We are a young road maintenance company. Our crews fill potholes with cold mix that fails by spring, so we want our own walk-behind microwave road repair machine, which heats damaged asphalt in place. Generator and compactor travel separately.

1. Twenty machines a year. The first four must be with crews before next winter, so nothing can wait for tooling.
2. Heat a patch of up to 700 x 700 mm in one setting. The top 50 mm must reach at least 120 °C within 40 minutes, with no spot above 190 °C.
3. Run from our generators: 400 V, three phases, a five-pole 63 A connector to IEC 60309-2, and no more than 22 kW.
4. One person walks with it, at 3.5 km/h or more, up 8 % slopes, and for 1.5 km a day without a mains lead.
5. That person places it within 40 mm of paint marks that the machine itself hides.
6. With the handle parked, it fits a trailer space of 2,000 x 1,700 mm. Mass at most 650 kg.
7. Ground clearance of 70 mm between the wheels when driving.
8. It must heat safely over hollows up to 10 mm deep, and free itself from softened asphalt that grips with 1,000 N.
9. Microwave leakage at most 50 W/m² at 50 mm (IEC 60519-6). It must be unable to heat unless it is closed and fully down, and this must not depend on software.
10. Outdoor use in rain, steam and road dust, in air up to 35 °C.
11. With a flat battery, one person must still be able to clear the lane.
12. Two fitters in our yard change any failed electrical part without a hoist.
13. Build cost of about €45,000 each at this volume.

**Design reasoning**

**What 22 kW buys**

The supply limit sets the heat. A 1 kW oven-class magnetron and its switching supply draw about 1.3 kW and give 0.91 kW of microwaves. Sixteen draw 20.8 kW. Cooling and 24 V supplies add 1.0 kW, which makes 21.8 kW; a seventeenth would pass the limit. The battery charger therefore pauses during heating.

The alternative is one industrial 15 kW generator with water cooling and a power splitter. It loses on the €45,000 aim, and one fault would stop the whole machine. Small magnetrons are air cooled and sold in volume.

Sixteen cells at a pitch of 200 mm make a field of 800 x 800 mm. Around a 700 mm patch that leaves 50 mm on each side, which covers the 40 mm placing error while the array stands in the middle.

**Wheels beside the heater**

The heated body is 1,120 mm long. Wheels behind it would make the machine 564 + 386 + 1,185 = 2,135 mm long, too much for the trailer. Two free wheels therefore run beside the body, and a driven, steered wheel stands in front under the tiller. The result is about 1,785 mm long at full steering lock, and 1,507 mm wide over the axle heads.

The chassis is a U of 50 mm square S355 tube, with a 3 mm wall and 5 mm in the cross tubes. At twenty a year, without tooling, sawn tube, laser-cut plate and folded sheet suit the whole structure. Castings would wait for patterns.

**Setting down and pulling free**

The body must stand on the road to heat and clear it to travel. Four corner screws would avoid a tilting load, but need four drives kept in step. One mast with one screw needs a single motor, so the mast takes the moment.

The body weighs 3.7 kN and the asphalt may hold 1.0 kN. At 660 mm from the mast, 4.7 kN gives 3.1 kN·m. Rollers 462 mm apart turn that into 6.7 kN at each level, or 3.4 kN a roller. Each runs on a 6204 bearing, rated at about 6.5 kN static. The mast rails are 80 x 40 x 8 channels. Even if the tie and brace gave nothing, 3.4 kN at 373 mm above the deck's cross tube bends one to about 50 MPa. With the grip at the rear feet, 1.2 m from the mast, a roller takes 3.9 kN and the rail about 58 MPa.

The lift lowers the feet to 12 mm below the wheels; at 7 mm they would hang over a 10 mm hollow. The front toe clears a flat road by 12 mm, because at 2 mm a small bulge would touch it before the feet land.

A Tr24 x 5 screw needs 4.7 kN; the 250 W worm gearmotor gives 5.5 kN at 10 mm/s. The screw locks itself. With a flat battery, a crank turns its top end through a capped hole in the hood: 4,700 N x 5 mm / (2π x 0.35) = 10.7 N·m, for 24 turns. A reserve pack then drives the machine clear, and the brake holds it whenever the throttle is let go. On an 8 % slope a machine with its brake freed by hand pulls downhill with 432 - 108 = 324 N, so the brake's hand lever springs back.

**Even heat from sixteen fixed feeds**

Each WR340 waveguide feeds the middle of its cell. A still field leaves hot and cold spots, so the array moves ±30 mm both ways; 60 mm is about half of the 122 mm wavelength. Motors and screws would sit in steam and dust. Sleeve air bags have no exposed thread, and shut valves hold the array in transport. Two bags of 15 cm² at 1.7 bar give 510 N. Slide and array weigh 127 kg and need about 250 N at a friction of 0.2, which leaves the rest for the sliding seal.

The inner waveguides end 402 mm above the array's roof and the outer ones 262 mm. An inner magnetron can therefore be drawn back over the outer row's fans.

A pyrometer watches each cell, at a spot that should take at least 0.8 of the peak power. The cell switches off at 140 °C. From a road at 0 °C, the hottest spot then reaches 140 / 0.8 = 175 °C.

**Keeping the field in**

A rigid skirt would leave a slot over a hollow. Two staggered rows of stainless chain hang 20 mm below the feet instead. Above them, an apron on the moving array slides over finger strips; at full shift it still covers their tips by 11 mm. The lattice is 304 stainless, with every seam welded, because the seams carry microwave current.

Four road switches close 12 mm under the feet, with 8 mm of chain already on the road. They, the roof switch, the leak detectors and the stop button act on a safety relay that drops two contactors in series. The control board can only ask for heat.

**Driving and steering**

The bought 24 V wheel drive is rated at 110 N·m, which is 629 N at a 175 mm radius. An 8 % slope asks for 432 N and rolling for about 108 N, at 550 kg. Its speed is 4 km/h.

The drive wheel carries about 1.9 kN. A skid at 0.7 friction, 0.41 m below the bearing, puts 550 N·m into the 35 mm spindle, or 130 MPa. The spindle is 42CrMo4 in one piece with its flange, so no weld lies where this load peaks; below it, the leg is welded to its top plate over 144 x 12 mm. There the skid and the wheel's offset load make (1,330 N x 356 mm + 1,900 N x 62 mm) / 3,456 mm³ = 171 MPa, about half of the yield strength; the weld's fatigue life must be worked out before release. It runs in two 32007 taper bearings. Steering stops at ±55°, which keeps the grips off the hood.

Two 40 Ah batteries feed the 24 V system. If 24 Ah is usable at a high rate, 44 A lasts half an hour, or about 2 km, even at full rated torque. Four corner cameras show the paint marks on a display that faces the driver.

The reserve pack travels with the generator: two 12 V 18 Ah batteries in series with an 80 A fuse, about 13 kg in their case. It plugs into a socket behind the battery switch, which must be off, or the flat battery would drain the pack. A strap through two slots in the deck holds it. Up an 8 % slope the machine draws about 38 A. If 6 Ah is usable at that rate, the pack lasts 9 minutes, or about 600 m.

**Air, rain and leads**

Most of the 7.2 kW that doesn't become microwaves leaves through four rear fans. Even all of it would warm their 1,400 m³/h by only 16 K. A small air conditioner cools the two electrical cabinets. The eaves of the 2 mm aluminium roof hang outside the panels, and the side intakes turn the air upward so that rain stays out.

High-voltage leads have slack for the shift. Supply, signal and earth leads and the air hose cross the lift in hanging loops.

**Building it and opening it again**

The chassis gets its wheels, steering, batteries and carriage first. The body is built separately: frame, cross slide, array from below, shield floor, cooler, cabinets, then magnetrons and supplies from above. Four M10 bolts join it to the carriage. Hood, roof, panels and tiller follow.

For service the roof swings up 60°. Supplies lift out singly; once emptied, a supply box lifts out too and leaves the opening through which magnetrons are changed. The 21 kg cooler leaves by the rear. Breakers are reset through a hatch in the hood's side.

**Check against the brief**

- Twenty a year, no tooling: met; the made parts need no moulds or casting patterns. Whether the first four are ready before winter depends on the delivery of the bought parts, which is still to be confirmed.
- 120 °C in 40 minutes: to be tested. Warming 75 kg of asphalt by 110 K takes 7.4 MJ, or 8.5 minutes at 14.6 kW if that layer took it all. Some goes deeper. With a placing error of 40 mm, the last 20 mm at one edge of a 700 mm patch is also heated only part of the time, because the array moves. If that edge stays too cold, the shift must shrink to ±10 mm or the field grow.
- No spot above 190 °C: to be tested; 175 °C estimated.
- Supply: 21.8 kW by calculation, with almost nothing in hand, so not yet shown. The first machine's input must be measured, and the supplies' set point lowered if it passes 22 kW.
- Speed: met, 4 km/h. Slope: 540 N of 629 N at 550 kg, but 569 N at 580 kg with an estimated rolling drag; to be tested at the weighed mass, and the wheel drive geared down towards 3.5 km/h if it falls short. Range: about 2 km on a full battery, to be tested over a working day, as the battery also feeds the controls while the machine heats and the charger pauses.
- Placing within 40 mm: to be tested with drivers.
- Trailer space: met, 1,785 x 1,507 mm. Mass: met, at a design value of 550 kg; it may come out nearer 580 kg, so the first machine must be weighed.
- Ground clearance: met, 79 mm under the drive wheel's leg and 97 mm under the chains.
- Hollows of 10 mm: the chains reach 20 mm below the feet, and the feet 12 mm below the wheels, but leakage over a hollow is to be tested.
- 1,000 N grip: met, 4.7 kN of 5.5 kN.
- Leakage: to be tested on real roads. Heating only when closed and fully down: missed in part. The relay bars heat with the roof open or the body more than 12 mm up, but not in the last 12 mm, and the screwed covers have no switches. The relay needs a switch on each screwed cover, and a further one that closes only when the lift screw no longer carries the body; lowering must run on until that one closes. Still to be worked out are the places and leads of the cover switches, a second safety input module, as all five inputs of the first are taken, and the play that the lift nut needs so that its switch can feel the feet land.
- Rain, steam and 35 °C air: to be tested.
- Flat battery: met by calculation, with crank and reserve pack, for about 600 m up an 8 % slope. The pack must be charged and with the crew, as one person can't push 540 N.
- Service without a hoist: to be tested. Changing a magnetron means emptying a supply box first, the sensors on the array lie between the waveguides, and the 31 kg wheel drive needs the deck jacked up.
- €45,000: not costed; parts and labour must be priced before release. Commodity magnetrons, tube and sheet serve it.

The model that follows doesn't have the cover switches or the lift nut's switch yet. I won't release it until all of them are in.

design.py (build123d, millimetres) builds the pieces and their assembly, and ends with product, the parts list, where each made piece names the folder of its shop programs. Part 1 of 6:

FILE: design.py
"""Microwave patcher. The origin is on the road under the middle of the heated field; the tiller is toward +x."""

import math
from functools import cache

from build123d import *


def sin(degrees): return math.sin(math.radians(degrees))
def cos(degrees): return math.cos(math.radians(degrees))
def tan(degrees): return math.tan(math.radians(degrees))


SIDES = (-1, 1)
CLEAR = {3: 3.4, 4: 4.5, 5: 5.5, 6: 6.6, 8: 9, 10: 11, 16: 17.5, 20: 21}  # ISO 273 clearance holes
SUNK_HEAD = 2.24  # diameters across, ISO 10642
CLINCH_HOLE = {4: 5.4, 5: 6.4}
RIVET_HOLE, RIVET_SINK = {4: 6, 5: 7, 6: 9}, 1  # a tube's wall is too thin to tap, and takes countersunk rivet nuts
SLEEVE = {8: 14, 10: 16}  # welded into a tube that a bolt would crush
BEAM_SLEEVE = (14, 18)  # bore, outside: an M10 bolt floats 2 in it, as welded frames stray
TIGHT, BALL_TIGHT = 0.04, 0.02  # of a seat for a taper cup or a bush; for a ball bearing (N7)

# ---- Skin
BODY_X, BODY_Y = 560, 570  # half length, half width
TOP, SHOULDER, WAIST, HEM = 1015, 920, 470, 14
TOP_Y, REAR_INSET = 435, 115
SKIN, BEND_R, SEAM = 2, 2, 3
FRAME_X, FRAME_Y = BODY_X - SKIN, BODY_Y - SKIN
NOSE_X, NOSE_SLOPE, NOSE_Z, CHIN_Z, CHIN_X, CHEEK_Z = 870, 24, 685, 577, 915, 483
PANEL_BACK, PANEL_LIP, PANEL_Z = 50, 17, 880
INTAKE_X, INTAKE_Z, INTAKE_DEPTH, INTAKE_SPLAY, INTAKE_BACK = 490, (797, 867), 60, 200, 20
LOUVRE_W, LOUVRE_H, LOUVRE_PITCH = 16, 10, 23
SIDE_LOUVRES = (975, [502 + LOUVRE_PITCH * k for k in range(6)])  # length, heights
REAR_LOUVRES = (220, [690 + LOUVRE_PITCH * k for k in range(7)])  # the cooler's condenser blows out here
EXHAUST_AT, EXHAUST_FAN, EXHAUST_HOLES = [(200 * (k - 1.5), 305) for k in range(4)], (160, 51), [(sx * 69.25, sy * 69.25) for sx in SIDES for sy in SIDES]
NOTCH_X, NOTCH_Z, TOE = 425, 57, 78
LOCK_X, ANTENNA_X, CRANK_HOLE = 466, 778, 25
TYPE_PLATE, TYPE_PLATE_AT = (80, 50, 1), (608, 515)
RIB_X, HOOD_RIB_X, RIB = (-180, 180), 591, (25, 40)
FOAM_T, FOAM_GAP, SEAM_SEAL = 3, 2, (5, 14)  # seals: free and squeezed; the seam's thickness and width
HATCH, HATCH_AT, HATCH_OPEN, HATCH_SCREWS = (180, 270), (780, 680), 100, [(sx * 70, sy * 142) for sx in SIDES for sy in SIDES]  # flush in the hood's +y cheek, before the breakers
MAIN_SWITCH, MAIN_SWITCH_AT, MAIN_SWITCH_STUDS = (53, 70), (940, 533, 590), [(sx * 24, sy * 24) for sx in SIDES for sy in SIDES]  # it faces the driver from under the panel

# ---- Body frame
FRAME_TUBE, POST_TUBE = (30, 30, 3), (30, 40, 3)  # width, height, wall
TUBE_R = 4
RAIL = FRAME_TUBE[0]
POST_X, POST_Y = FRAME_X - POST_TUBE[1] / 2, FRAME_Y - RAIL / 2
END_X, INNER_X, INNER_Y = FRAME_X - RAIL / 2, FRAME_X - POST_TUBE[1], FRAME_Y - RAIL
SILL_Z, SHELF_Z, CROWN_Z = 77, 635, 890
SILL_TOP, SILL_UNDER, SHELF_TOP, POST_TOP, CROWN_TOP = SILL_Z + RAIL / 2, SILL_Z - RAIL / 2, SHELF_Z + RAIL / 2, CROWN_Z - RAIL / 2, CROWN_Z + RAIL / 2
STAY_ANGLE, STAY_FOOT = 38, 26
STAY_RISE = WAIST - RAIL / 2 - SILL_TOP
SEAM_ROW, SEAM_SCREWS, CROWN_SCREWS = 7, (-269, 0, 269), (-450, 450)
FOOT_SCREW = (455, 35)
CASING_POST_Z, PANEL_POST_Z = (FOOT_SCREW[1], 178, 318, WAIST - SEAM_ROW), (WAIST + SEAM_ROW, 575)
END_LOW_Z, END_HIGH_Z = (110, 340), (600, 780)
HOOD_SCREW_Z, HOOD_SCREW_Y, HOOD_LUG_T = (540, 640), 500, 8
FLOOR_SCREWS = (-400, 0, 400)

# ---- The roof opens on two hinges at its rear edge
ROOF_OPEN, LOCK_TURN, ROOF_BEND_R, PANEL_SWING = 60, 90, 4, 5
EAVE_LAP, ROOF_HEM, SIDE_PANEL_TOP, REAR_PANEL_TOP = 4, 900, 916.5, 912  # the eaves and the rear hem end outside the panels and below their tops, so rain drips clear
ROOF_REAR, ROOF_Y = -BODY_X - EAVE_LAP, BODY_Y + EAVE_LAP
ROOF_SEAL_W, ROOF_SEAL_T, ROOF_LIP_Z = 10, 6, CROWN_TOP + 4
ROOF_LIP_X, ROOF_LIP_Y = ROOF_SEAL_W / 2 - FRAME_X, FRAME_Y - ROOF_SEAL_W / 2
HINGE_L, HINGE_KNUCKLES, HINGE_D, HINGE_T, HINGE_Y = 120, 5, 9, 3, 470
HINGE_AT, HINGE_SCREWS = (ROOF_REAR - HINGE_T, ROOF_HEM - 6), [(y, CROWN_Z - SEAM_ROW) for y in (-45, 0, 45)]
HINGE_NOTCH = (HINGE_L + 2, POST_TOP - 1)  # in the rear panel: width, foot
ROOF_STRUT, ROOF_LUG_T, ROOF_LUG_TAP, STRUT_SHOULDER, STRUT_WASHER = ((-55, CROWN_Z), (-400, 920)), 12, 14, 16, 5  # a gas spring's eyes, on the crown and on the roof
ROOF_SWITCH_AT, ROOF_SWITCH_SCREWS = (70, 965), (-10, 10)

# ---- Chassis
CHASSIS_TUBE, SLIM_TUBE, CROSS_TUBE, CROSS_R = (50, 50, 3), (30, 50, 3), (50, 50, 5), 7.5
BOX = CHASSIS_TUBE[0]
TRACK_Y, AXLE_X, WHEEL_R, TYRE_W = 670, -98, 193, 100  # tyre 4.00-8
FORK_GAP, FORK_T, FORK_Z = 60, 8, (160, 290)
WHEEL_PLATE_X, WHEEL_PLATE_TOP = (130, 142), 305
LEG_X, LOW_Z, DECK_TOP, DECK_T = 725, 185, 430, 4
DECK_UNDER = DECK_TOP - DECK_T
DECK_Z, DECK_REAR, LEG_FRONT = DECK_UNDER - BOX / 2, LEG_X - BOX / 2, LEG_X + BOX / 2
ARM_RUN, ARM_ANGLE, ARM_FOOT_Z = DECK_REAR - WHEEL_PLATE_X[1], 15.5, 245
DECK_FRONT, DECK_ANGLE = 1100, 48
DECK_SIDE = TRACK_Y + BOX / 2
DECK_NOSE = DECK_SIDE - (DECK_FRONT - LEG_FRONT) * tan(DECK_ANGLE)
DECK_MITRE = (90 - DECK_ANGLE) / 2
NOSE_HALF = DECK_NOSE - BOX / 2 * tan(DECK_MITRE)
STRINGER_Y, DECK_ENTRIES, GLAND = 110, [(795, 56), (795, -170)], 25
GUSSET_T, POINTER_T, PLUG_T, DOUBLER_T, MOUNT_T = 6, 3, 20, 10, 5
HUB_HALF, AXLE_D, SPACER_BORE = 40, 20, 20.5
AXLE_L, AXLE_THREAD, AXLE_RELIEF, AXLE_PLAY, AXLE_WASHER = 162, 16, (13, 4), 0.03, 3
BEARING_6204 = (20, 47, 14)

# ---- Drive wheel and steering
STEER_X, DRIVE_R = 1010, 175
STEER_RANGE = 55  # at any lift and fold the grips stay a finger's 25 from the hood (ISO 13854)
YOKE_Z, YOKE_LEG_Y = (356, 368), (56, 68)
MOTOR_D, MOTOR_PCD = 130, 158
STOP_R, STOP_TOOTH, STOP_T, STOP_NECK = 58, 16, 15, 15
TAPER_32007 = (35, 62, 18)
TAPER_Z = (392, 428)
SPINDLE_FLANGE, SPINDLE_PCD = (78, 12), 58  # six M10 draw the leg against it
HOUSING_D, HOUSING_Z = 76, (383, 446)
HUB_D, HUB_TOP = 130, 468
SPIGOT_D, SQUARE, SQUARE_D, SQUARE_PLAY = 30, 24, 32, 0.05  # the spindle's foot, and its square that takes the tiller's torque
SPINDLE_TAP, END_WASHER_T, SHIM_T = 24, 4, 2
SQUARE_Z = (HOUSING_Z[1] - 2, HUB_TOP - SHIM_T)
BASE_T, BASE_SCREWS = 6, [(sx * 24, sy * 50) for sx in SIDES for sy in SIDES]

# ---- Tiller; x from the steering axis, z from the pivot
PIVOT_Z, PIN_D, PIN_PLAY, FOLD = 532, 16, 0.05, 80
CLIP_GROOVE, PIN_TIP = (12, 1.35), 5  # for DIN 6799 12
TILLER_TUBE, TILLER_Z = (30, 50, 2), (18, 403)
CHEEK_T, CHEEK_BACK, EAR_Y = 4, 24, (30.5, 38.5)
CLIP_Y = EAR_Y[1] + 0.6
TILLER_STOP = (-(CHEEK_BACK + PIN_D / 2), (CHEEK_BACK + PIN_D / 2) * tan(FOLD / 2))  # one pin ends the fold both ways
STRUT_LOW, STRUT_HIGH, STRUT_LUG_T, STRUT_LUG_Y = (31, -30), (26, 163), 5, 5.5  # gas spring, 197 long when free: 193 upright, 138 folded
LOBE_R, DRIVE_ZONE, PARK_R, PARK_ANGLE = 55, (12, 70), 50, 228  # the switch sees the cheek's lobe only between these folds; above and below, the machine brakes
PARK_SWITCH = (PARK_R * cos(PARK_ANGLE), PARK_R * sin(PARK_ANGLE))
HEAD_SCREW_Z = (363, 388)

# ---- Lift
LIFT, OVERTRAVEL = 120, 15  # above and below the wheels' plane: the feet find a road that dips
MAST_SECTION = (80, 40, 8)
MAST_X, MAST_Y, MAST_Z = DECK_REAR - MAST_SECTION[0] / 2, 180, (150, 850)
MAST_OUT, RAIL_FOOT_T, RAIL_LUG_T = MAST_Y + MAST_SECTION[1], 10, 12
ROLLER_D, ROLLER_W, ROLLER_Y, BUFFER_H, BUFFER_Y, SIDE_PLAY = 62.5, 20, 200, 20, 208, 0.7
ROLLER_PLAY = (MAST_SECTION[0] - 2 * MAST_SECTION[2] - ROLLER_D) / 2
ROLLERS = [(MAST_X + ROLLER_PLAY, MAST_Z[0] + BUFFER_H + ROLLER_D / 2 + OVERTRAVEL), (MAST_X - ROLLER_PLAY, MAST_Z[1] - BUFFER_H - ROLLER_D / 2 - LIFT)]  # each on the flange that the load presses
CHEEK_Y, CHEEK_FOOT = (225, 235), 172
BEAM_X, BEAM_Z, NUT_BEAM_Z = BODY_X + BOX / 2, (240, 835), 585
NUT_Z, NUT_PLATE_T, NUT_PCD, NUT_D = NUT_BEAM_Z + BOX / 2, 15, 52, 38
SCREW_D, SCREW_LEAD = 24, 5
HEAD_T, HEAD_BOLTS, GEARBOX_PCD = 20, [(sx * 20, sy * 152) for sx in SIDES for sy in SIDES], 75
HEAD_TOP = MAST_Z[1] + HEAD_T
THRUST_H, THRUST_SEATS, THRUST_51103 = 40, (-3, 10), (17, 30, 9)  # the body hangs on the upper bearing; the lower one takes the push when the feet land first
SCREW_BUSH, SCREW_END_D, CRANK_KEY = (19, 12), 14, 8
LIMIT_X, LIMIT_LEAD = 22, 3  # a roller's rim reaches its switch this far before the buffer
LIMIT_REACH = [round(math.sqrt((ROLLER_D / 2) ** 2 - (MAST_X + LIMIT_X - x) ** 2)) - LIMIT_LEAD for x, _ in ROLLERS]
LIMIT_Z = (ROLLERS[0][1] - OVERTRAVEL - LIMIT_REACH[0], ROLLERS[1][1] + LIFT + LIMIT_REACH[1])
TIE_Z, BRACE_ANGLE = 585, 45

# ---- Array
PITCH, CELLS, LATTICE_T = 200, 4, 2
LATTICE_Z, ROOF_T, VENT_D = (30, 134), 6, 3
ARRAY_TOP = LATTICE_Z[1] + ROOF_T
LATTICE_HALF = PITCH * CELLS / 2 + LATTICE_T / 2
ARRAY_HALF, ARRAY_Z = LATTICE_HALF + RAIL, LATTICE_Z[1] - RAIL / 2
ROWS, COLUMNS, LANE_Y = (PITCH / 2, PITCH * 1.5), [PITCH * (k - 1.5) for k in range(CELLS)], PITCH
WR340 = (43.18, 86.36, 2.03)  # waveguide bore and wall, EIA WR340
GUIDE_B, GUIDE_A = WR340[0] + 2 * WR340[2], WR340[1] + 2 * WR340[2]
GUIDE_H, CELL_T = (402, 262), 6  # inner row, outer row. A guide feeds the middle of its cell, and u runs outward from there
IRIS = 65  # the roof's port is so much of the guide's broad side: it matches the cell, VSWR 1.3 over asphalt of permittivity 4.5 to 8 with the lattice 30 to 60 above it
FLANGE_T, GASKET_T, GASKET_GAP = 9, 2, 1.5  # the gasket: free, squeezed
FLANGE_TOP = GASKET_GAP + FLANGE_T
WINDOW, WINDOW_T, WINDOW_R, WINDOW_PLAY, WINDOW_POCKET = (50, 93), 2, 3, 0.6, 2.2  # the play a side takes the PTFE's growth over 100 K
SEAT_U = GUIDE_B / 2 + CELL_T
BACKSHORT, LAUNCH_D, SHELF_RISE, CAP_T = 20, 25, 43, 3
FLANGE_SCREWS = [(su * 36, 38 * (k - 1.5)) for su in SIDES for k in range(4)] + [(0, sv * 57) for sv in SIDES]
EAR_HOLES = [(sx * 57, sy * 17.5) for sx in SIDES for sy in SIDES]
DUCT_TUBE, DUCT_U, DUCT_GAP = (40, 80, 2), 69, 50
FAN_U, FAN_HOLES, FAN_H = 68, [(s * 35.75, s * 35.75) for s in SIDES], 38
MAGNETRON_WAY = ((140, 10), (81, 150))  # inner row, outer row: back from the seat and up, before it moves across
SIGHT_U, SIGHT_H, SIGHT_BORE, SIGHT_TAP = -81, 95, 20.5, 15
PURGE_D, PURGE_Z, PURGE_V = 8, 74, 72  # air from the duct goes round the guide, enters under the lens and blows down the sight tube
HUB_SCREWS, HUB_H, HUB_SLOT = [(s * (ARRAY_HALF - RAIL / 2), 0) for s in SIDES], 25, 9
SHIFT = 30
FLOOR_T, APRON_T, STRIP_H, FIXING_T = 4, 4, 8, 4  # floor, apron, the gap between them, flanges of what hangs under the floor
FLOOR_Z = SILL_UNDER - FLOOR_T
WINDOW_HALF, APRON_HALF, SKIRT_AT, SKIRT_W = 436, 480, 462, 24
STRIP_AT, STRIP_T, STRIP_BAR = 479, 0.5, (14, 3)
SHIELD_SCREWS = [100 * (k - 4.5) for k in range(10)]  # they draw chain rails and finger strips on to conductive gaskets
CHAIN_PITCH, CHAIN_W, CHAIN_T, CHAIN_ROW = 18, 14, 3, 9
CAMERA_AT, LEAK_AT, ROAD_SWITCH_AT, SENSOR_SCREWS = 500, (150, 500), (-440, 500), (-20, 20)
ROAD_PIVOT, ROAD_LEVER, ROAD_ROLLER = 24, (50, 8, 4), (18, 8)  # a road switch's shaft under the floor; its lever; its roller

# ---- Cross slide
SLIDE_TUBE, SLIDE_Z, SLIDE_X, SLIDE_Y = (30, 50, 3), 180, 426, 510
SLIDE_UNDER = SLIDE_Z - SLIDE_TUBE[1] / 2
BAG_L, BAG_X, BAG_Y, LUG_T = 105, 220, 200, 6
BLOCK_L, BLOCK_W, BLOCK_T, BLOCK_OFFSET, BLOCK_HOLES = 50, 50, 32, 25, (-15, 15)
ROD_D, ROD_TAP, BUSH_D, PAD_T = 16, 17, 18, 10
ROD_L = BLOCK_L + 2 * SHIFT + 2 * PAD_T
GUIDE_X_AT, GUIDE_Y_AT = 330, 320
X_ROD, Y_ROD = (SLIDE_Y + BLOCK_OFFSET, SLIDE_UNDER - BLOCK_T / 2), (ARRAY_HALF + BLOCK_T / 2, ARRAY_Z - BLOCK_OFFSET)
GAUGE_AT, GAUGE_SCREWS = 100, (-12, 12)

# ---- Electrics
LIP = 20
SUPPLY, SUPPLY_X, SUPPLY_Y, SUPPLY_SCREWS = (86, 220, 135), [120 * (k - 3.5) for k in range(8)], -5, [(s * 52, s * 70) for s in SIDES]
SUPPLY_BOX, SUPPLY_BOX_Y, SUPPLY_LID = (1030, 340, 150), 330, 980  # length, width, height; a box's own -y is outward. It passes between the crown rails
TAB_X, SHELF_TAB = 503, (40, 30, 8)
HV_Y, LEAD_RAIL = 138, (20, 20, 2)
BOX_FAN_X, BOX_FAN_Z, BOX_FAN_HOLES = (-360, -120, 120, 360), 74, [(s * 52.5, s * 52.5) for s in SIDES]
BUS_Z, BUS_SCREWS, BUS_SLOT, TRAY_SCREWS = 105, (-440, 440), 7, (-120, 120)
COOLER, COOLER_X, COOLER_TRAY = (500, 280, 215), -285, (1110, 300, 30)
COOLER_SCREWS = [(sx * 190, sy * 110) for sx in SIDES for sy in SIDES]
CONDENSER_X, CONDENSER_Z = COOLER_X - COOLER[0] / 2 + 12, 759
COOLER_DUCT, DUCT_SEAL = (252, 180), (10, 7, 16)  # the seal: free, squeezed, wide
COLD_HOSE, COLD_SPIGOT, COLD_ENTRY, COLD_INLET = 30, (110, 183), (190, 945), (0, 96)  # on the cooler, in the bulkhead, in a cabinet's top
INNER_LEAK_X = -8
CABINET, CABINET_Y, CABINET_Z = (250, 310, 128), 400, 645
DIN_Y, DIN_SCREWS, ENTRY_Z, ENTRIES = (62, -72), (-95, 95), 76, (-75, 0, 75)
MAINS_ENTRY, TOP_ENTRIES = ENTRIES[-1], ENTRIES[::2]  # in the tops of the power cabinet and of the control cabinet
CABINET_VENTS, LID_Z = [(s * 37.5, 31) for s in SIDES], CABINET[2] + FOAM_GAP
BREAKER_X, BREAKER_W, DIN_NOSE, DIN_RISE = (72, 45), (72, 126), 44, 28  # main breaker, bank; raised, their noses fill the lid's openings
CABINET_FAN, CABINET_FAN_HOLES, CABINET_FAN_SPIGOT = (50, 28), [(s * 20, s * 20) for s in SIDES], 14
CABINET_EARTH, LID_EARTH = (-80, -7), (20, -7)  # between the two rows
LOOP_Y, LOOP_Z, SADDLE_H = (-490, -465, -440), 425, 9  # leads that hang across the lift
DECK_SADDLES, SIDE_EARTH_X = [(1000, -140), (1000, 90)], 497
BOARD, BOARD_CORNER, BOARD_HOLES, STANDOFF = (160, 100, 1.6), 3, [(x, s * 44) for x in (-74, 0, 74) for s in SIDES], 10
BAY_ENTRY, COOLER_ENTRY, AIR_ENTRY, FIELD_ENTRY, GUARD_ENTRY = (245, 720), (110, 720), (325, 390), (-400, 390), (375, 345)
BULKHEAD_ENTRIES = [(s * y, z) for y, z in (BAY_ENTRY, COLD_ENTRY) for s in SIDES] + [COOLER_ENTRY, AIR_ENTRY, FIELD_ENTRY, GUARD_ENTRY]
PLUGS = {"supply": (32, 36), "router": (58, 36), "drives": (-62, -26), "field": (-12, -26), "supplies": (14, -26), "display": (60, -26), "safety": (60, 0)}  # on the board
JUNCTION, JUNCTION_AT, CAMERA_HUB_AT, GUARD_BOX_AT, JUNCTION_SCREWS = (50, 100, 26), (455, 293), (-310, 140), (310, 140), (-35, 35)
GROMMET, FLOOR_GROMMET, BATTERY_GROMMET = 40, 11, 15  # holes
VALVE_Z, VALVE_SCREWS = 330, (-55, 55)
BATTERY, BATTERY_BOX, BATTERY_AT = (197, 165, 170), (209, 342, 196), (860, 277)  # the lowered panel stays a finger's 25 above the lid (ISO 13854)
BATTERY_POLES, BATTERY_LINER, BATTERY_BAR = (-60, 55), (180, 50, 6), (50, 20, 2)  # foam, squeezed to 4 by the walls and by the lid's bar
ISOLATOR_AT, ISOLATOR_STUDS, ISOLATOR_SCREWS, BATTERY_LEAD_Z = (-120, 154), (-12, 12), (-34, 34), 184.5
RESERVE_AT, PACK_SLOT, PACK_SLOTS = (-20, 154), (34, 6), [(880, -255), (880, -435)]  # the reserve pack's socket, and the deck's slots for its strap
BATTERY_ENTRIES = [(y, BATTERY_LEAD_Z) for y in (ISOLATOR_AT[0] + ISOLATOR_STUDS[1], BATTERY[1] / 2 + BATTERY_POLES[1])]  # plus, minus
DRIVER_AT, DRIVER_SCREWS, CONTACTOR_SCREWS = (115, 745), [(s * 40, s * 65) for s in SIDES], [(0, s * 35) for s in SIDES]
TERMINAL_BOX, TERMINAL_Z, TERMINAL_SCREWS = (26, 84, 36), 68, [(s * 50, 0) for s in SIDES]  # above the contactor
FUSE_HOLDER, FUSE_Y, BASE_FLANGE = (30, 26, 52), (-45, -190), 6  # for the lift driver, for the compressor
AIR_Y, COMPRESSOR_Z, TANK_Z, AIR_SCREWS = 440, 330, 228, (-45, 45)

# ---- Control panel; across, and up the slope from the display's middle
DISPLAY, DISPLAY_STUDS = (164, 134), [(sx * 76, sy * 61) for sx in SIDES for sy in SIDES]
BUTTON_HOLE = 22.3  # IEC 60947-5-1
(RESET_BUTTON, *BUTTONS), SELECTORS, STOP_BUTTON = [(-340 + 60 * k, 0) for k in range(4)], [(160, 0), (220, 0)], (280, 0)
LAMPS = [(-310, 65), (160, 60), (310, 65)]
BARRELS = [RESET_BUTTON, *BUTTONS, *SELECTORS, *LAMPS, STOP_BUTTON]
INLET_AT, INLET_FLANGE, INLET_HOLE, INLET_SCREWS = (375, -60), 100, 72, [(sx * 40, sy * 40) for sx in SIDES for sy in SIDES]
SHROUD, SHROUD_Z, INLET_PCD = (61.5, 69.5), (12, 79), 36.5  # IEC 60309-2, 63 A


# ======== Features. Each adds to, or cuts from, the part that is being built.
X, Y, Z = Vector(1, 0, 0), Vector(0, 1, 0), Vector(0, 0, 1)
WAY, CUT = {"x": X, "y": Y, "z": Z}, Mode.SUBTRACT


def across(axis, level):
    """The sketch plane square to an axis; it reads (y, z), (x, z) or (x, y)."""
    return {"x": Plane.YZ.offset(level), "y": Plane.XZ.offset(-level), "z": Plane.XY.offset(level)}[axis]


def pull(sketch, axis, span, mode=Mode.ADD):
    extrude(sketch.sketch, max(span) - min(span), dir=WAY[axis], mode=mode)


def prism(axis, span, corners, mode=Mode.ADD):
    """An extruded outline; a corner's third number is its radius."""
    with BuildSketch(across(axis, min(span))) as s:
        Polygon(*[c[:2] for c in corners], align=None)
        for c in corners:
            if len(c) == 3:
                fillet(s.vertices().sort_by_distance((*c[:2], 0))[0], c[2])
    pull(s, axis, span, mode)


def pads(axis, span, size, centres=((0, 0),), r=0, mode=Mode.ADD):
    with BuildSketch(across(axis, min(span))) as s:
        with Locations(*centres):
            RectangleRounded(*size, r) if r else Rectangle(*size)
    pull(s, axis, span, mode)


def rounds(axis, span, d, centres=((0, 0),), mode=Mode.ADD):
    with BuildSketch(across(axis, min(span))) as s:
        with Locations(*centres):
            Circle(d / 2)
    pull(s, axis, span, mode)


def holes(axis, span, d, centres=((0, 0),)):
    rounds(axis, span, d, centres, CUT)


def slots(axis, span, size, centres):
    with BuildSketch(across(axis, min(span))) as s:
        with Locations(*centres):
            SlotOverall(*size)
    pull(s, axis, span, CUT)


def rivet_holes(axis, face, d, centres):
    """For rivet nuts in the tube wall whose outside lies at this level."""
    r, plane = RIVET_HOLE[d] / 2, across(axis, face)
    with Locations(*[Plane(plane.from_local_coords(c), z_dir=WAY[axis] * face) for c in centres]):
        CounterSinkHole(r, r + RIVET_SINK, FRAME_TUBE[2] + 1, 90)


def sunk_holes(level, way, t, d, centres):
    """For countersunk screws along z, from the face at this level that looks that way."""
    with Locations(*[Plane((*c, level), z_dir=Z * way) for c in centres]):
        CounterSinkHole(CLEAR[d] / 2, SUNK_HEAD * d / 2, t, 90)


def hexagons(axis, span, flats, centres=((0, 0),), mode=Mode.ADD):
    with BuildSketch(across(axis, min(span))) as s:
        with Locations(*centres):
            RegularPolygon(flats / 2, 6, major_radius=False)
    pull(s, axis, span, mode)


def turned(profile, mode=Mode.ADD):
    """A profile of (diameter, z) revolved about z; a third number is a radius."""
    with BuildSketch(Plane.XZ) as s:
        Polygon(*[(c[0] / 2, c[1]) for c in profile], align=None)
        for c in profile:
            if len(c) == 3:
                fillet(s.vertices().sort_by_distance((c[0] / 2, c[1], 0))[0], c[2])
    revolve(s.sketch, Axis.Z, mode=mode)


def ring(bore, outside, span):
    turned([(bore, span[0]), (outside, span[0]), (outside, span[1]), (bore, span[1])])


def tube(section, length, mitres=(0, 0), r=TUBE_R):
    """Box section along x about the origin, its width along y; the ends are mitred about z."""
    w, h, wall = section
    reach = (-length / 2 - w, length / 2 + w)
    pads("x", reach, (w, h), r=r)
    pads("x", reach, (w - 2 * wall, h - 2 * wall), r=max(r - wall, 0), mode=CUT)
    prism("z", (-h, h), [(end * length / 2 + side * 0.55 * w * tan(mitres[end > 0]), side * 0.55 * w) for end, side in ((-1, -1), (1, -1), (1, 1), (-1, 1))], Mode.INTERSECT)


def folded(facets, t=SKIN, r=BEND_R):
    """Sheet metal behind flat facets, each listed anticlockwise as seen from outside. An edge that two facets share is a bend."""
    facets = [[Vector(c) for c in facet] for facet in facets]
    sides = [list(zip(facet, facet[1:] + facet[:1])) for facet in facets]
    normals = [sum((a.cross(b) for a, b in edges), Vector()).normalized() for edges in sides]
    bends, setback = [], {}
    for i, j in ((i, j) for i in range(len(facets)) for j in range(i)):
        for m, n in ((m, n) for m, (a, b) in enumerate(sides[i]) for n, (c, d) in enumerate(sides[j]) if (a - d).length + (b - c).length < 1e-4):
            along, angle = (sides[i][m][1] - sides[i][m][0]).normalized(), normals[i].get_angle(normals[j])
            convex = normals[i].cross(normals[j]).dot(along) > 0
            setback[i, m] = setback[j, n] = (r + t * convex) * tan(angle / 2)
            bends.append((i, m, j, n, along, angle, convex))
    flats = []
    for i, edges in enumerate(sides):
        flats.append([])
        for m, (corner, after) in enumerate(edges):
            u, v = (corner - edges[m - 1][0]).normalized(), (after - corner).normalized()
            turn = u.cross(v).dot(normals[i])
            flats[i].append(corner + (v * setback.get((i, (m - 1) % len(edges)), 0) - u * setback.get((i, m), 0)) / turn)
    solids = [Solid.extrude(Face(Wire.make_polygon(flat)), normal * -t) for flat, normal in zip(flats, normals)]
    for i, m, j, n, along, angle, convex in bends:
        a, b, c, d = flats[i][m], flats[i][(m + 1) % len(flats[i])], flats[j][n], flats[j][(n + 1) % len(flats[j])]
        start, end = a + along * max((d - a).dot(along), 0), b + along * min((c - b).dot(along), 0)
        edge = Face(Wire.make_polygon([start, end, end - normals[i] * t, start - normals[i] * t]))
        solids.append(Solid.revolve(edge, angle, Axis(start + normals[i] * (-r - t if convex else r), along if convex else -along)))
    add(solids[0].fuse(*solids[1:]))


def strip(path, axis, half):
    """The facets of a section that runs anticlockwise round its inside: (y, z) drawn out along x, or (z, x) along y."""
    spot = (lambda c, s: (s, *c)) if axis == "x" else (lambda c, s: (c[1], s, c[0]))
    return [[spot(a, -half), spot(b, -half), spot(b, half), spot(a, half)] for a, b in zip(path, path[1:])]


def louvres(length, heights):
    """Louvres pressed toward +y into a sheet that lies from y = 0 to SKIN; each is cut along its upper edge."""
    def hood(z, y):
        low, high, half = z - LOUVRE_W / 2, z + LOUVRE_W / 2, length / 2
        a, b, c, d, e, f = (-half, y, low), (half, y, low), (half, y, high), (-half, y, high), (half - LOUVRE_H, y + LOUVRE_H, high), (LOUVRE_H - half, y + LOUVRE_H, high)
        return Solid(Shell([Face(Wire.make_polygon(face)) for face in ((a, b, c, d), (a, f, e, b), (d, c, e, f), (b, e, c), (a, d, f))])).fix()
    add([hood(z, SKIN) for z in heights])
    add([hood(z, 0) for z in heights], mode=CUT)


def circle_of(count, pcd, start=0):
    return [(pcd / 2 * cos(start + 360 * k / count), pcd / 2 * sin(start + 360 * k / count)) for k in range(count)]


def mirrored(half):
    """An outline from its right half."""
    return half + [(-c[0], *c[1:]) for c in half[::-1]]


def grid(us, vs):
    return [(u, v) for u in us for v in vs]


def either(size):
    return (-size, size)


# ======== Chassis
@cache
def make_cross_tube():
    with BuildPart() as p:
        tube(CROSS_TUBE, 2 * TRACK_Y - BOX, r=CROSS_R)
    return p.part


@cache
def make_chassis_post():
    with BuildPart() as p:
        tube(CHASSIS_TUBE, DECK_UNDER - LOW_Z + BOX / 2)
    return p.part


@cache
def make_lower_arm():
    with BuildPart() as p:
        tube(CHASSIS_TUBE, ARM_RUN)
    return p.part


@cache
def make_upper_arm():
    with BuildPart() as p:
        tube(CHASSIS_TUBE, ARM_RUN / cos(ARM_ANGLE), (ARM_ANGLE, ARM_ANGLE))
    return p.part


@cache
def make_deck_edge():
    with BuildPart() as p:
        tube(CHASSIS_TUBE, (DECK_FRONT - BOX / 2 - LEG_FRONT) / cos(DECK_ANGLE), (DECK_ANGLE, -DECK_MITRE))
    return p.part


@cache
def make_nose_tube():
    with BuildPart() as p:
        tube(CHASSIS_TUBE, 2 * NOSE_HALF, (DECK_MITRE, -DECK_MITRE))
    return p.part


@cache
def make_stringer():
    with BuildPart() as p:
        tube(CHASSIS_TUBE, DECK_FRONT - BOX - LEG_FRONT)
    return p.part


@cache
def make_wheel_plate():
    with BuildPart() as p:
        height = WHEEL_PLATE_TOP - FORK_Z[0] + 5
        pads("x", (0, WHEEL_PLATE_X[1] - WHEEL_PLATE_X[0]), (2 * (FORK_GAP + FORK_T) + 10, height), [(0, height / 2)], r=5)
    return p.part


@cache
def make_fork_plate():
    with BuildPart() as p:
        root, low, high = WHEEL_PLATE_X[0] - AXLE_X, FORK_Z[0] - WHEEL_R, FORK_Z[1] - WHEEL_R
        prism("y", (0, FORK_T), [(-33, low, 32), (root, low), (root, high), (-33, 32, 32)])
        holes("y", (0, FORK_T), AXLE_D + 0.3)
    return p.part


@cache
def make_corner_gusset():
    with BuildPart() as p:
        prism("z", (0, GUSSET_T), [(0, 0), (70, 0), (70, 8), (8, 70), (0, 70)])
    return p.part


@cache
def make_pointer():
    """Marks the middle of the heated field for lining up on the paint marks."""
    with BuildPart() as p:
        pads("y", (0, POINTER_T), (20, 118), r=2)
    return p.part


@cache
def make_eye_plug():
    with BuildPart() as p:
        inside = BOX - 2 * CHASSIS_TUBE[2] - 0.2
        pads("z", (-PLUG_T, 0), (inside, inside), r=3)
        holes("z", (-PLUG_T, 0), 16)  # M16
    return p.part


@cache
def make_deck():
    """Its origin is on the steering axis."""
    with BuildPart() as p:
        half = [(DECK_REAR, DECK_SIDE, 4), (LEG_FRONT, DECK_SIDE, 4), (DECK_FRONT, DECK_NOSE, 4)]
        prism("z", (0, DECK_T), [(x - STEER_X, y, r) for x, y, r in half] + [(x - STEER_X, -y, r) for x, y, r in half[::-1]])
        holes("z", (0, DECK_T), HOUSING_D + 0.5)
        holes("z", (0, DECK_T), CLEAR[16], grid([LEG_X - STEER_X], either(TRACK_Y)))
        holes("z", (0, DECK_T), GLAND + 0.5, [(x - STEER_X, y) for x, y in DECK_ENTRIES])  # for two cable glands
        slots("z", (0, DECK_T), PACK_SLOT, [(x - STEER_X, y) for x, y in PACK_SLOTS])
    return p.part


@cache
def make_deck_doubler():
    with BuildPart() as p:
        front, side, notch = DECK_FRONT - BOX - STEER_X, STRINGER_Y - BOX / 2, HOUSING_D / 2 + 0.25
        span = (-DOUBLER_T, 0)
        prism("z", span, [(-140, -side), (front, -side), (front, side), (-140, side)])
        holes("z", span, 2 * notch)
        pads("z", span, (front, 2 * notch), [(front / 2, 0)], mode=CUT)
    return p.part


@cache
def make_steering_stop():
    with BuildPart() as p:
        root = DECK_UNDER - DOUBLER_T - YOKE_Z[0]
        prism("y", either(STOP_T / 2), mirrored([(STOP_TOOTH / 2, 2), (STOP_TOOTH / 2, STOP_NECK, 10), (32, root)]))
    return p.part


def steering_housing_profile():
    (low, high), seat, depth = HOUSING_Z, TAPER_32007[1] - TIGHT, TAPER_32007[2]
    outside = [(HOUSING_D - 2, low), (HOUSING_D, low + 1), (HOUSING_D, DECK_TOP), (140, DECK_TOP), (140, DECK_TOP + 9), (138, DECK_TOP + 10), (HOUSING_D, DECK_TOP + 10), (HOUSING_D, high - 1), (HOUSING_D - 2, high)]
    inside = [(seat + 1, high), (seat, high - 0.5), (seat, TAPER_Z[1]), (56, TAPER_Z[1]), (56, TAPER_Z[0] + depth), (seat, TAPER_Z[0] + depth), (seat, low + 0.5), (seat + 1, low)]
    return [(d, z - DECK_TOP) for d, z in outside + inside]


@cache
def make_steering_housing():
    with BuildPart() as p:
        turned(steering_housing_profile())  # seats for two 32007 cups
    return p.part


# ======== Mast
@cache
def make_mast_rail():
    with BuildPart() as p:
        w, h, wall = MAST_SECTION
        prism("z", (0, MAST_Z[1] - MAST_Z[0]), mirrored([(w / 2, 0), (w / 2, h), (w / 2 - wall, h), (w / 2 - wall, wall)]))
        holes("y", (0, wall), 12, [(LIMIT_X, z - MAST_Z[0]) for z in LIMIT_Z])  # M12 x 1, for the limit switches
    return p.part


@cache
def make_rail_foot():
    with BuildPart() as p:
        pads("z", (-RAIL_FOOT_T, 0), (MAST_SECTION[0], MAST_SECTION[1] + 10), [(0, MAST_Y + MAST_SECTION[1] / 2 - BUFFER_Y)], r=3)
        holes("z", (-RAIL_FOOT_T, 0), 6)  # M6
    return p.part


@cache
def make_rail_lug():
    with BuildPart() as p:
        prism("z", (-RAIL_LUG_T, 0), mirrored([(36, 0), (36, -48, 8)]))
        holes("z", (-RAIL_LUG_T, 0), CLEAR[10], [(x, y - MAST_Y) for x, y in HEAD_BOLTS if y > 0])
    return p.part


@cache
def make_mast_tie():
    with BuildPart() as p:
        tube(CHASSIS_TUBE, 2 * MAST_OUT)
    return p.part


@cache
def make_mast_brace():
    with BuildPart() as p:
        tube(SLIM_TUBE, (TIE_Z - DECK_TOP) / sin(BRACE_ANGLE), (-BRACE_ANGLE, 90 - BRACE_ANGLE))
    return p.part


@cache
def make_mast_head():
    with BuildPart() as p:
        pads("z", (0, HEAD_T), (90, 2 * MAST_OUT + 4), r=6)
        holes("z", (0, HEAD_T), 40.3)
        holes("z", (0, HEAD_T), CLEAR[6], circle_of(4, GEARBOX_PCD, 45))
        holes("z", (0, HEAD_T), 10, HEAD_BOLTS)  # M10
        holes("z", (0, HEAD_T), 6, grid([0], either(BUFFER_Y)))  # M6
    return p.part


def thrust_housing_profile():
    seat, (low, high), bush = THRUST_51103[1] + 0.2, THRUST_SEATS, SCREW_BUSH[0]
    outside = [(39, -8), (40, -7.5), (40, 0), (89, 0), (90, 0.5), (90, THRUST_H - 0.5), (89, THRUST_H)]
    upper = [(61, THRUST_H), (60, THRUST_H - 0.5), (60, high + 5), (seat + 1, high + 5), (seat, high + 4.5), (seat, high), (bush, high)]
    return outside + upper + [(bush, low + 0.5), (bush + 1, low), (seat, low), (seat, -7.5), (seat + 1, -8)]


@cache
def make_thrust_housing():
    with BuildPart() as p:
        turned(thrust_housing_profile())
        holes("z", (0, THRUST_H), CLEAR[6], circle_of(4, GEARBOX_PCD, 45))
    return p.part


@cache
def make_driver_plate():
    with BuildPart() as p:
        pads("x", (0, MOUNT_T), (2 * MAST_OUT - 12, 180), r=5)
        holes("x", (0, MOUNT_T), 5, [(s * DRIVER_AT[0] + y, z) for s in SIDES for y, z in DRIVER_SCREWS] + CONTACTOR_SCREWS)  # M5
        holes("x", (0, MOUNT_T), 5, [(y, TERMINAL_Z + z) for y, z in TERMINAL_SCREWS] + [(middle + y, z) for middle in FUSE_Y for y, z in CONTACTOR_SCREWS])  # M5
    return p.part


@cache
def make_compressor_plate():
    with BuildPart() as p:
        pads("x", (0, MOUNT_T), (160, DECK_Z - LOW_Z), [(0, (DECK_Z - LOW_Z) / 2)], r=5)
        holes("x", (0, MOUNT_T), CLEAR[6], grid(AIR_SCREWS, (COMPRESSOR_Z - LOW_Z, TANK_Z - LOW_Z)))
    return p.part


# ======== Carriage
@cache
def make_carriage_beam():
    with BuildPart() as p:
        tube(CHASSIS_TUBE, 2 * (FRAME_Y - 1))
        holes("y", either(BOX), BEAM_SLEEVE[1], grid(either(POST_Y), [0]))
    return p.part


@cache
def make_beam_sleeve():
    with BuildPart() as p:
        ring(*BEAM_SLEEVE, either(BOX / 2))
    return p.part


@cache
def make_nut_beam():
    with BuildPart() as p:
        tube(CHASSIS_TUBE, 2 * CHEEK_Y[1] + 20)
    return p.part


@cache
def make_carriage_cheek():
    with BuildPart() as p:
        back, low, high, t = BODY_X + BOX - MAST_X, CHEEK_FOOT, BEAM_Z[1] + BOX / 2, CHEEK_Y[1] - CHEEK_Y[0]
        prism("y", (0, t), [(back, 0), (34, 0, 10), (34, ROLLERS[1][1] + 40 - low, 10), (back + 30, high - low, 10), (back, high - low)])
        holes("y", (0, t), BEARING_6204[0], [(x - MAST_X, z - low) for x, z in ROLLERS])  # reamed
    return p.part


@cache
def make_nut_plate():
    with BuildPart() as p:
        back = BODY_X + 8 - MAST_X
        prism("z", (0, NUT_PLATE_T), [(back, -90), (back + 36, -90, 10), (36, -40, 10), (36, 40, 10), (back + 36, 90, 10), (back, 90)])
        holes("z", (0, NUT_PLATE_T), NUT_D + 0.3)
        holes("z", (0, NUT_PLATE_T), 6, circle_of(4, NUT_PCD, 45))  # M6
    return p.part


def roller_profile():
    seat, depth = BEARING_6204[1] - BALL_TIGHT, BEARING_6204[2]
    return [(ROLLER_D - 2, -2), (ROLLER_D, -1), (ROLLER_D, ROLLER_W - 3), (ROLLER_D - 2, ROLLER_W - 2), (41, ROLLER_W - 2), (41, depth), (seat, depth), (seat, -1.5), (seat + 1, -2)]


@cache
def make_roller():
    with BuildPart() as p:
        turned(roller_profile())
    return p.part


def roller_pin_profile():
    seat, _, depth = BEARING_6204
    collar, end = CHEEK_Y[0] - ROLLER_Y, CHEEK_Y[1] - ROLLER_Y - 0.5
    return [(8, 0.3), (seat - 1, 0.3), (seat, 0.8), (seat, depth), (27, depth), (27, collar), (seat - 0.03, collar), (seat - 0.03, end - 0.5), (seat - 1, end), (8, end)]


@cache
def make_roller_pin():
    with BuildPart() as p:
        turned(roller_pin_profile())  # M8 through
    return p.part


def side_pad_profile():
    face = MAST_Y + MAST_SECTION[2] + SIDE_PLAY - ROLLER_Y
    return [(25, face), (27, face + 1), (27, 0), (CLEAR[8], 0), (CLEAR[8], -5), (15, -5), (15, face)]


@cache
def make_side_pad():
    with BuildPart() as p:
        turned(side_pad_profile())
    return p.part


# ======== Wheels and steering
def spacer_profile(length):
    return [(27, 0), (28, 0.5), (28, length - 0.5), (27, length), (SPACER_BORE, length), (SPACER_BORE, 0)]


OUTER_SPACER, INNER_SPACER = FORK_GAP - HUB_HALF, 2 * (HUB_HALF - BEARING_6204[2])


@cache
def make_outer_spacer():
    with BuildPart() as p:
        turned(spacer_profile(OUTER_SPACER))
    return p.part


@cache
def make_inner_spacer():
    with BuildPart() as p:
        turned(spacer_profile(INNER_SPACER))
    return p.part


AXLE_SHANK = AXLE_WASHER + 2 * (FORK_GAP + FORK_T) - 0.5


def axle_profile():
    seat, (root, width) = AXLE_D - AXLE_PLAY, AXLE_RELIEF
    return [(0, 0), (seat, 0), (seat, 1 - AXLE_SHANK), (seat - 2, -AXLE_SHANK), (root, -AXLE_SHANK), (root, -AXLE_SHANK - width), (AXLE_THREAD, -AXLE_SHANK - width), (AXLE_THREAD, 1.5 - AXLE_L), (AXLE_THREAD - 3, -AXLE_L), (0, -AXLE_L)]


@cache
def make_axle():
    """Its plain shank carries both bearings and both fork plates."""
    with BuildPart() as p:
        hexagons("z", (0, HEXAGON[AXLE_D][1]), HEXAGON[AXLE_D][0])
        turned(axle_profile())  # M16 on the end
    return p.part


@cache
def yoke_plate_blank():
    with BuildPart() as p:
        span = (0, YOKE_Z[1] - YOKE_Z[0])
        prism("z", span, mirrored([(82, YOKE_LEG_Y[1] + 10, 6), (82, -82, 70)]))
        holes("z", span, SPIGOT_D + 0.3)
        width, end = STOP_T + 3, STOP_TOOTH / 2 + 0.3
        with BuildSketch() as slot:  # the stop's tooth meets its flat ends at full lock
            Circle(STOP_R + width / 2)
            Circle(STOP_R - width / 2, mode=CUT)
            Polygon((0, 0), *mirrored([(100 * sin(STEER_RANGE), -100 * cos(STEER_RANGE)), (100, -100)])[::-1], align=None, mode=Mode.INTERSECT)
            for side in SIDES:
                with Locations(Rot(0, 0, side * STEER_RANGE) * Pos(side * end / 2, -STOP_R)):
                    Rectangle(end, width)
        pull(slot, "z", span, CUT)
    return p.part


SPINDLE_SCREWS = circle_of(6, SPINDLE_PCD)


@cache
def make_yoke_plate():
    with BuildPart() as p:
        add(yoke_plate_blank())
        sunk_holes(0, -1, YOKE_Z[1] - YOKE_Z[0], 10, SPINDLE_SCREWS)  # the heads lie flush over the tyre
    return p.part


@cache
def make_yoke_leg():
    with BuildPart() as p:
        span, top = (0, YOKE_LEG_Y[1] - YOKE_LEG_Y[0]), YOKE_Z[0] - DRIVE_R
        prism("y", span, mirrored([(72, top), (96, 0, 200), (96, -96, 70)]))
        holes("y", span, MOTOR_D + 0.5)
        holes("y", span, CLEAR[8], circle_of(6, MOTOR_PCD))
    return p.part


def spindle_profile():
    foot, seat, (step, top), rim, back = YOKE_Z[0] + 2, TAPER_32007[0], SQUARE_Z, SPINDLE_FLANGE[0], YOKE_Z[1] + SPINDLE_FLANGE[1]
    flange = [(rim - 1, YOKE_Z[1]), (rim, YOKE_Z[1] + 0.5), (rim, back - 3), (rim - 6, back), (48, back), (45, back + 1.5)]
    return [(d, z - YOKE_Z[1]) for d, z in [(0, foot), (SPIGOT_D - 2, foot), (SPIGOT_D, foot + 1), (SPIGOT_D, YOKE_Z[1]), *flange, (45, TAPER_Z[0] - 1), (44, TAPER_Z[0]), (seat, TAPER_Z[0]), (seat, step - 1), (seat - 1, step), (SQUARE_D, step), (SQUARE_D, top - 1), (SQUARE_D - 2, top), (12, top), (12, top - SPINDLE_TAP), (10.2, top - SPINDLE_TAP), (10.2, top - SPINDLE_TAP - 6), (0, top - SPINDLE_TAP - 9)]]


@cache
def make_spindle():
    with BuildPart() as p:
        turned(spindle_profile())  # M12 in the end
        with BuildSketch(across("z", SQUARE_Z[0] - YOKE_Z[1])) as flats:
            Circle(SQUARE_D)
            Rectangle(SQUARE - SQUARE_PLAY, SQUARE - SQUARE_PLAY, mode=CUT)
        pull(flats, "z", SQUARE_Z, CUT)
        holes("z", (0, SPINDLE_FLANGE[1]), 10, SPINDLE_SCREWS)  # M10
    return p.part


def steering_hub_profile():
    foot = HOUSING_Z[1] - HUB_TOP
    return [(44, foot), (45, foot + 0.5), (45, foot + 1), (HUB_D - 2, foot + 1), (HUB_D, foot + 2), (HUB_D, -1), (HUB_D - 2, 0), (SQUARE + 2, 0), (SQUARE - 0.5, -1), (SQUARE - 0.5, foot + 1), (SQUARE + 2, foot)]


@cache
def make_steering_hub():
    """It presses on the upper taper bearing and covers it against dust; shims under the end washer set the play."""
    with BuildPart() as p:
        span = (HOUSING_Z[1] - HUB_TOP, 0)
        turned(steering_hub_profile())
        pads("z", span, (SQUARE, SQUARE), mode=CUT)
        holes("z", span, 8, BASE_SCREWS)  # M8
    return p.part


@cache
def make_end_washer():
    with BuildPart() as p:
        ring(13, 44, (0, END_WASHER_T))
    return p.part


# ======== Tiller
@cache
def make_tiller_base():
    with BuildPart() as p:
        rounds("z", (0, BASE_T), HUB_D + 6)
        holes("z", (0, BASE_T), 45)
        holes("z", (0, BASE_T), CLEAR[8], BASE_SCREWS)
    return p.part


BASE_TOP = HUB_TOP + BASE_T - PIVOT_Z


@cache
def make_tiller_ear():
    with BuildPart() as p:
        span = (0, EAR_Y[1] - EAR_Y[0])
        prism("y", span, [(-48, BASE_TOP), (20, BASE_TOP), (20, -18, 10), (28, 0, 10), (28, 56, 25), (-50, 56, 20)])
        holes("y", span, PIN_D + 0.2, [(0, 0), TILLER_STOP])
        holes("y", span, 12, [PARK_SWITCH])  # M12 x 1
    return p.part


@cache
def make_strut_lug():
    with BuildPart() as p:
        foot = BASE_TOP - STRUT_LOW[1]
        prism("y", (0, STRUT_LUG_T), [(-6, foot), (22, foot), (11, 11, 9), (-11, 11, 9), (-11, foot + 12)])
        holes("y", (0, STRUT_LUG_T), 8.3)
    return p.part


def tiller_pin_profile():
    groove, d, (root, width) = EAR_Y[1] + CLIP_Y, PIN_D - PIN_PLAY, CLIP_GROOVE
    return [(0, -5), (22, -5), (24, -4), (24, 0), (d, 0), (d, groove), (root, groove), (root, groove + width), (d, groove + width), (d, groove + PIN_TIP - 1), (d - 2, groove + PIN_TIP), (0, groove + PIN_TIP)]


@cache
def make_tiller_pin():
    with BuildPart() as p:
        turned(tiller_pin_profile())
    return p.part

@cache
def make_tiller_arm():
    with BuildPart() as p:
        tube(TILLER_TUBE, TILLER_Z[1] - TILLER_Z[0])
        holes("y", (0, TILLER_TUBE[0]), CLEAR[6], [(z - sum(TILLER_Z) / 2, 0) for z in HEAD_SCREW_Z])
    return p.part


@cache
def make_tiller_cheek():
    with BuildPart() as p:
        first, last = [PARK_ANGLE + fold for fold in DRIVE_ZONE]
        lobe = [(LOBE_R * cos(a), LOBE_R * sin(a)) for a in (first, (first + last) / 2, last)]
        prism("y", (0, CHEEK_T), [(-CHEEK_BACK, -33), *lobe, (13, -23, 6), (45, 13, 15), (38, 172, 20), (11, 225, 3), (-11, 225, 3), (-CHEEK_BACK, 50, 30)])  # the lobe lies behind the ears
        holes("y", (0, CHEEK_T), 30.3)
        holes("y", (0, CHEEK_T), 8.3, [STRUT_HIGH])
    return p.part


BOSS_HALF = TILLER_TUBE[1] / 2 + CHEEK_T


def pivot_boss_profile():
    return [(29, -BOSS_HALF), (30, 0.5 - BOSS_HALF), (30, BOSS_HALF - 0.5), (29, BOSS_HALF), (19, BOSS_HALF), (18, BOSS_HALF - 0.5), (18, 0.5 - BOSS_HALF), (19, -BOSS_HALF)]


@cache
def make_pivot_boss():
    with BuildPart() as p:
        turned(pivot_boss_profile())
    return p.part


# ======== Body frame; a rail's own -y face looks outward
POST_MID = (HEM + POST_TOP) / 2
OUTER_FACE, INNER_FACE = either(RAIL / 2)


def post(end_heights):
    """Its own y is the machine's y, and its own z the machine's length."""
    tube(POST_TUBE, POST_TOP - HEM)
    for face in either(RAIL / 2):  # one piece serves left and right
        rivet_holes("y", face, 5, [(z - POST_MID, 0) for z in CASING_POST_Z + PANEL_POST_Z])
    rivet_holes("z", POST_TUBE[1] / 2, 5, [(z - POST_MID, 0) for z in end_heights])


@cache
def make_rear_post():
    with BuildPart() as p:
        post(END_LOW_Z + END_HIGH_Z)
    return p.part


@cache
def make_front_post():
    with BuildPart() as p:
        post(END_LOW_Z + HOOD_SCREW_Z)
        holes("z", either(RAIL), SLEEVE[10], [(z - POST_MID, 0) for z in BEAM_Z])
    return p.part


@cache
def make_post_sleeve():
    with BuildPart() as p:
        ring(CLEAR[10], SLEEVE[10], either(POST_TUBE[1] / 2))
    return p.part


def sill(length):
    tube(FRAME_TUBE, length)
    rivet_holes("z", -RAIL / 2, 6, grid(FLOOR_SCREWS, [0]))
    rivet_holes("y", INNER_FACE, 4, [(GAUGE_AT + x, 0) for x in GAUGE_SCREWS])


@cache
def make_side_sill():
    with BuildPart() as p:
        sill(2 * INNER_X)
    return p.part


@cache
def make_end_sill():
    with BuildPart() as p:
        sill(2 * INNER_Y)
    return p.part


@cache
def make_side_rail():
    with BuildPart() as p:
        tube(FRAME_TUBE, 2 * INNER_X)
        rivet_holes("y", OUTER_FACE, 5, grid(SEAM_SCREWS, either(SEAM_ROW)))
    return p.part


@cache
def make_end_rail():
    with BuildPart() as p:
        tube(FRAME_TUBE, 2 * INNER_Y)
        rivet_holes("y", OUTER_FACE, 5, grid(SEAM_SCREWS, either(SEAM_ROW)))
    return p.part


@cache
def make_shelf_rail():
    with BuildPart() as p:
        tube(FRAME_TUBE, 2 * INNER_Y)
        rivet_holes("z", RAIL / 2, 6, grid(TRAY_SCREWS, [0]))
    return p.part


@cache
def make_shelf_tab():
    """Four carry a supply box; the origin is on the top, at the screw."""
    with BuildPart() as p:
        length, w, t = SHELF_TAB
        root = END_X - RAIL / 2 - TAB_X
        prism("z", (-t, 0), [(root, w / 2), (root - length, w / 2, 8), (root - length, -w / 2, 8), (root, -w / 2)])
        holes("z", (-t, 0), 6)  # M6
    return p.part


@cache
def make_lead_rail():
    """Its saddles grip the magnetrons' leads, which flex at every shift, and keep them when a supply box is out."""
    with BuildPart() as p:
        tube(LEAD_RAIL, 2 * END_X - RAIL)
    return p.part


@cache
def make_crown_end():
    with BuildPart() as p:
        tube(FRAME_TUBE, 2 * FRAME_Y)
        rivet_holes("y", OUTER_FACE, 5, grid(SEAM_SCREWS + either(HOOD_SCREW_Y), [0]))  # the outer two take the front hood's pegs
    return p.part


HINGE_FIXINGS = [(s * HINGE_Y + y, z) for s in SIDES for y, z in HINGE_SCREWS]


@cache
def make_crown_rear():
    with BuildPart() as p:
        tube(FRAME_TUBE, 2 * FRAME_Y)
        rivet_holes("y", OUTER_FACE, 5, grid(SEAM_SCREWS, [0]) + [(y, z - CROWN_Z) for y, z in HINGE_FIXINGS])
    return p.part


@cache
def make_crown_side():
    with BuildPart() as p:
        tube(FRAME_TUBE, 2 * (FRAME_X - RAIL))
        rivet_holes("y", OUTER_FACE, 5, grid(CROWN_SCREWS, [0]))
        rivet_holes("y", INNER_FACE, 6, [(ROOF_STRUT[0][0], 0)])
    return p.part


@cache
def make_frame_stay():
    with BuildPart() as p:
        tube(FRAME_TUBE, STAY_RISE / sin(STAY_ANGLE), (STAY_ANGLE - 90, STAY_ANGLE - 90))
    return p.part


@cache
def make_foot_gusset():
    with BuildPart() as p:
        to_post, top = INNER_X - FOOT_SCREW[0], SILL_UNDER - FOOT_SCREW[1]
        prism("y", either(MOUNT_T / 2), [(-18, top), (-18, -15, 5), (to_post, -15), (to_post, top)])
        holes("y", either(MOUNT_T / 2), 5)  # M5
    return p.part


@cache
def make_sill_lug():
    """Carries one end of an X rod; the origin is on the rod."""
    with BuildPart() as p:
        inner, foot = INNER_Y + 3 - X_ROD[0], SILL_TOP - X_ROD[1]
        prism("x", either(LUG_T / 2), [(inner, foot), (inner + 24, foot), (inner + 24, -20, 10), (14, 14, 8), (-14, 14, 8), (-14, -16, 8)])
        holes("x", either(LUG_T / 2), CLEAR[8])
    return p.part


@cache
def make_bag_bracket():
    with BuildPart() as p:
        prism("x", (0, LUG_T), mirrored([(45, SILL_TOP - SLIDE_Z), (30, 30, 15)]))
        holes("x", (0, LUG_T), CLEAR[8])
    return p.part


# ======== Cross slide
@cache
def make_slide_side():
    with BuildPart() as p:
        tube(SLIDE_TUBE, 2 * SLIDE_X + RAIL)
        holes("y", either(RAIL), SLEEVE[8], grid(either(BAG_X), [0]))
        rivet_holes("z", -SLIDE_TUBE[1] / 2, 6, [(s * GUIDE_X_AT + x, 0) for s in SIDES for x in BLOCK_HOLES])
    return p.part


@cache
def make_slide_end():
    with BuildPart() as p:
        tube(SLIDE_TUBE, 2 * SLIDE_Y - RAIL)
        holes("y", either(RAIL), SLEEVE[8], grid(either(BAG_Y), [0]))
    return p.part


@cache
def make_slide_sleeve():
    with BuildPart() as p:
        ring(CLEAR[8], SLEEVE[8], either(RAIL / 2))
    return p.part


@cache
def make_slide_lug():
    """Carries one end of a Y rod; the origin is on the rod."""
    with BuildPart() as p:
        face, under = SLIDE_X + RAIL / 2 - Y_ROD[0], SLIDE_UNDER - Y_ROD[1]
        prism("y", either(LUG_T / 2), [(-14, -14, 8), (16, -14, 8), (16, under + 20, 10), (face + 6, under + 42), (face, under + 42), (face, under), (-14, under)])
        holes("y", either(LUG_T / 2), CLEAR[8])
    return p.part


def guide_rod_profile():
    half, d = ROD_L / 2, ROD_D - 0.1
    end = [(d, half - 0.5), (d - 1, half), (8, half), (8, half - ROD_TAP), (6.8, half - ROD_TAP), (6.8, half - ROD_TAP - 4), (0, half - ROD_TAP - 6)]
    return [(d, -z) for d, z in end[::-1]] + end


@cache
def make_guide_rod():
    with BuildPart() as p:
        turned(guide_rod_profile())  # M8 in each end
    return p.part


@cache
def make_slide_block():
    with BuildPart() as p:
        pads("z", either(BLOCK_L / 2), (BLOCK_T, BLOCK_W), [(0, (BLOCK_W - BLOCK_T) / 2)])
        holes("z", either(BLOCK_L / 2), BUSH_D)
        holes("x", either(BLOCK_T / 2), CLEAR[6], grid([BLOCK_OFFSET], BLOCK_HOLES))
    return p.part


@cache
def make_stop_pad():
    with BuildPart() as p:
        ring(ROD_D - 0.4, 27, (0, PAD_T))
    return p.part


# ======== Array
def cell_spots(spots):
    """The same spots in all sixteen cells; the cells at -x are turned half round."""
    return [(s * (row + u), s * (column + v)) for s in SIDES for row in ROWS for column in COLUMNS for u, v in spots]


LATTICE_H = LATTICE_Z[1] - LATTICE_Z[0]


@cache
def make_lattice_strip():
    with BuildPart() as p:
        span = either(LATTICE_T / 2)
        pads("y", span, (2 * (LATTICE_HALF - LATTICE_T), LATTICE_H))
        pads("y", span, (LATTICE_T + 0.2, LATTICE_H), grid((-PITCH, 0, PITCH), [LATTICE_H / 2 - 0.1]), mode=CUT)
    return p.part


@cache
def make_lattice_wall():
    with BuildPart() as p:
        pads("y", either(LATTICE_T / 2), (PITCH * CELLS, LATTICE_H))
    return p.part
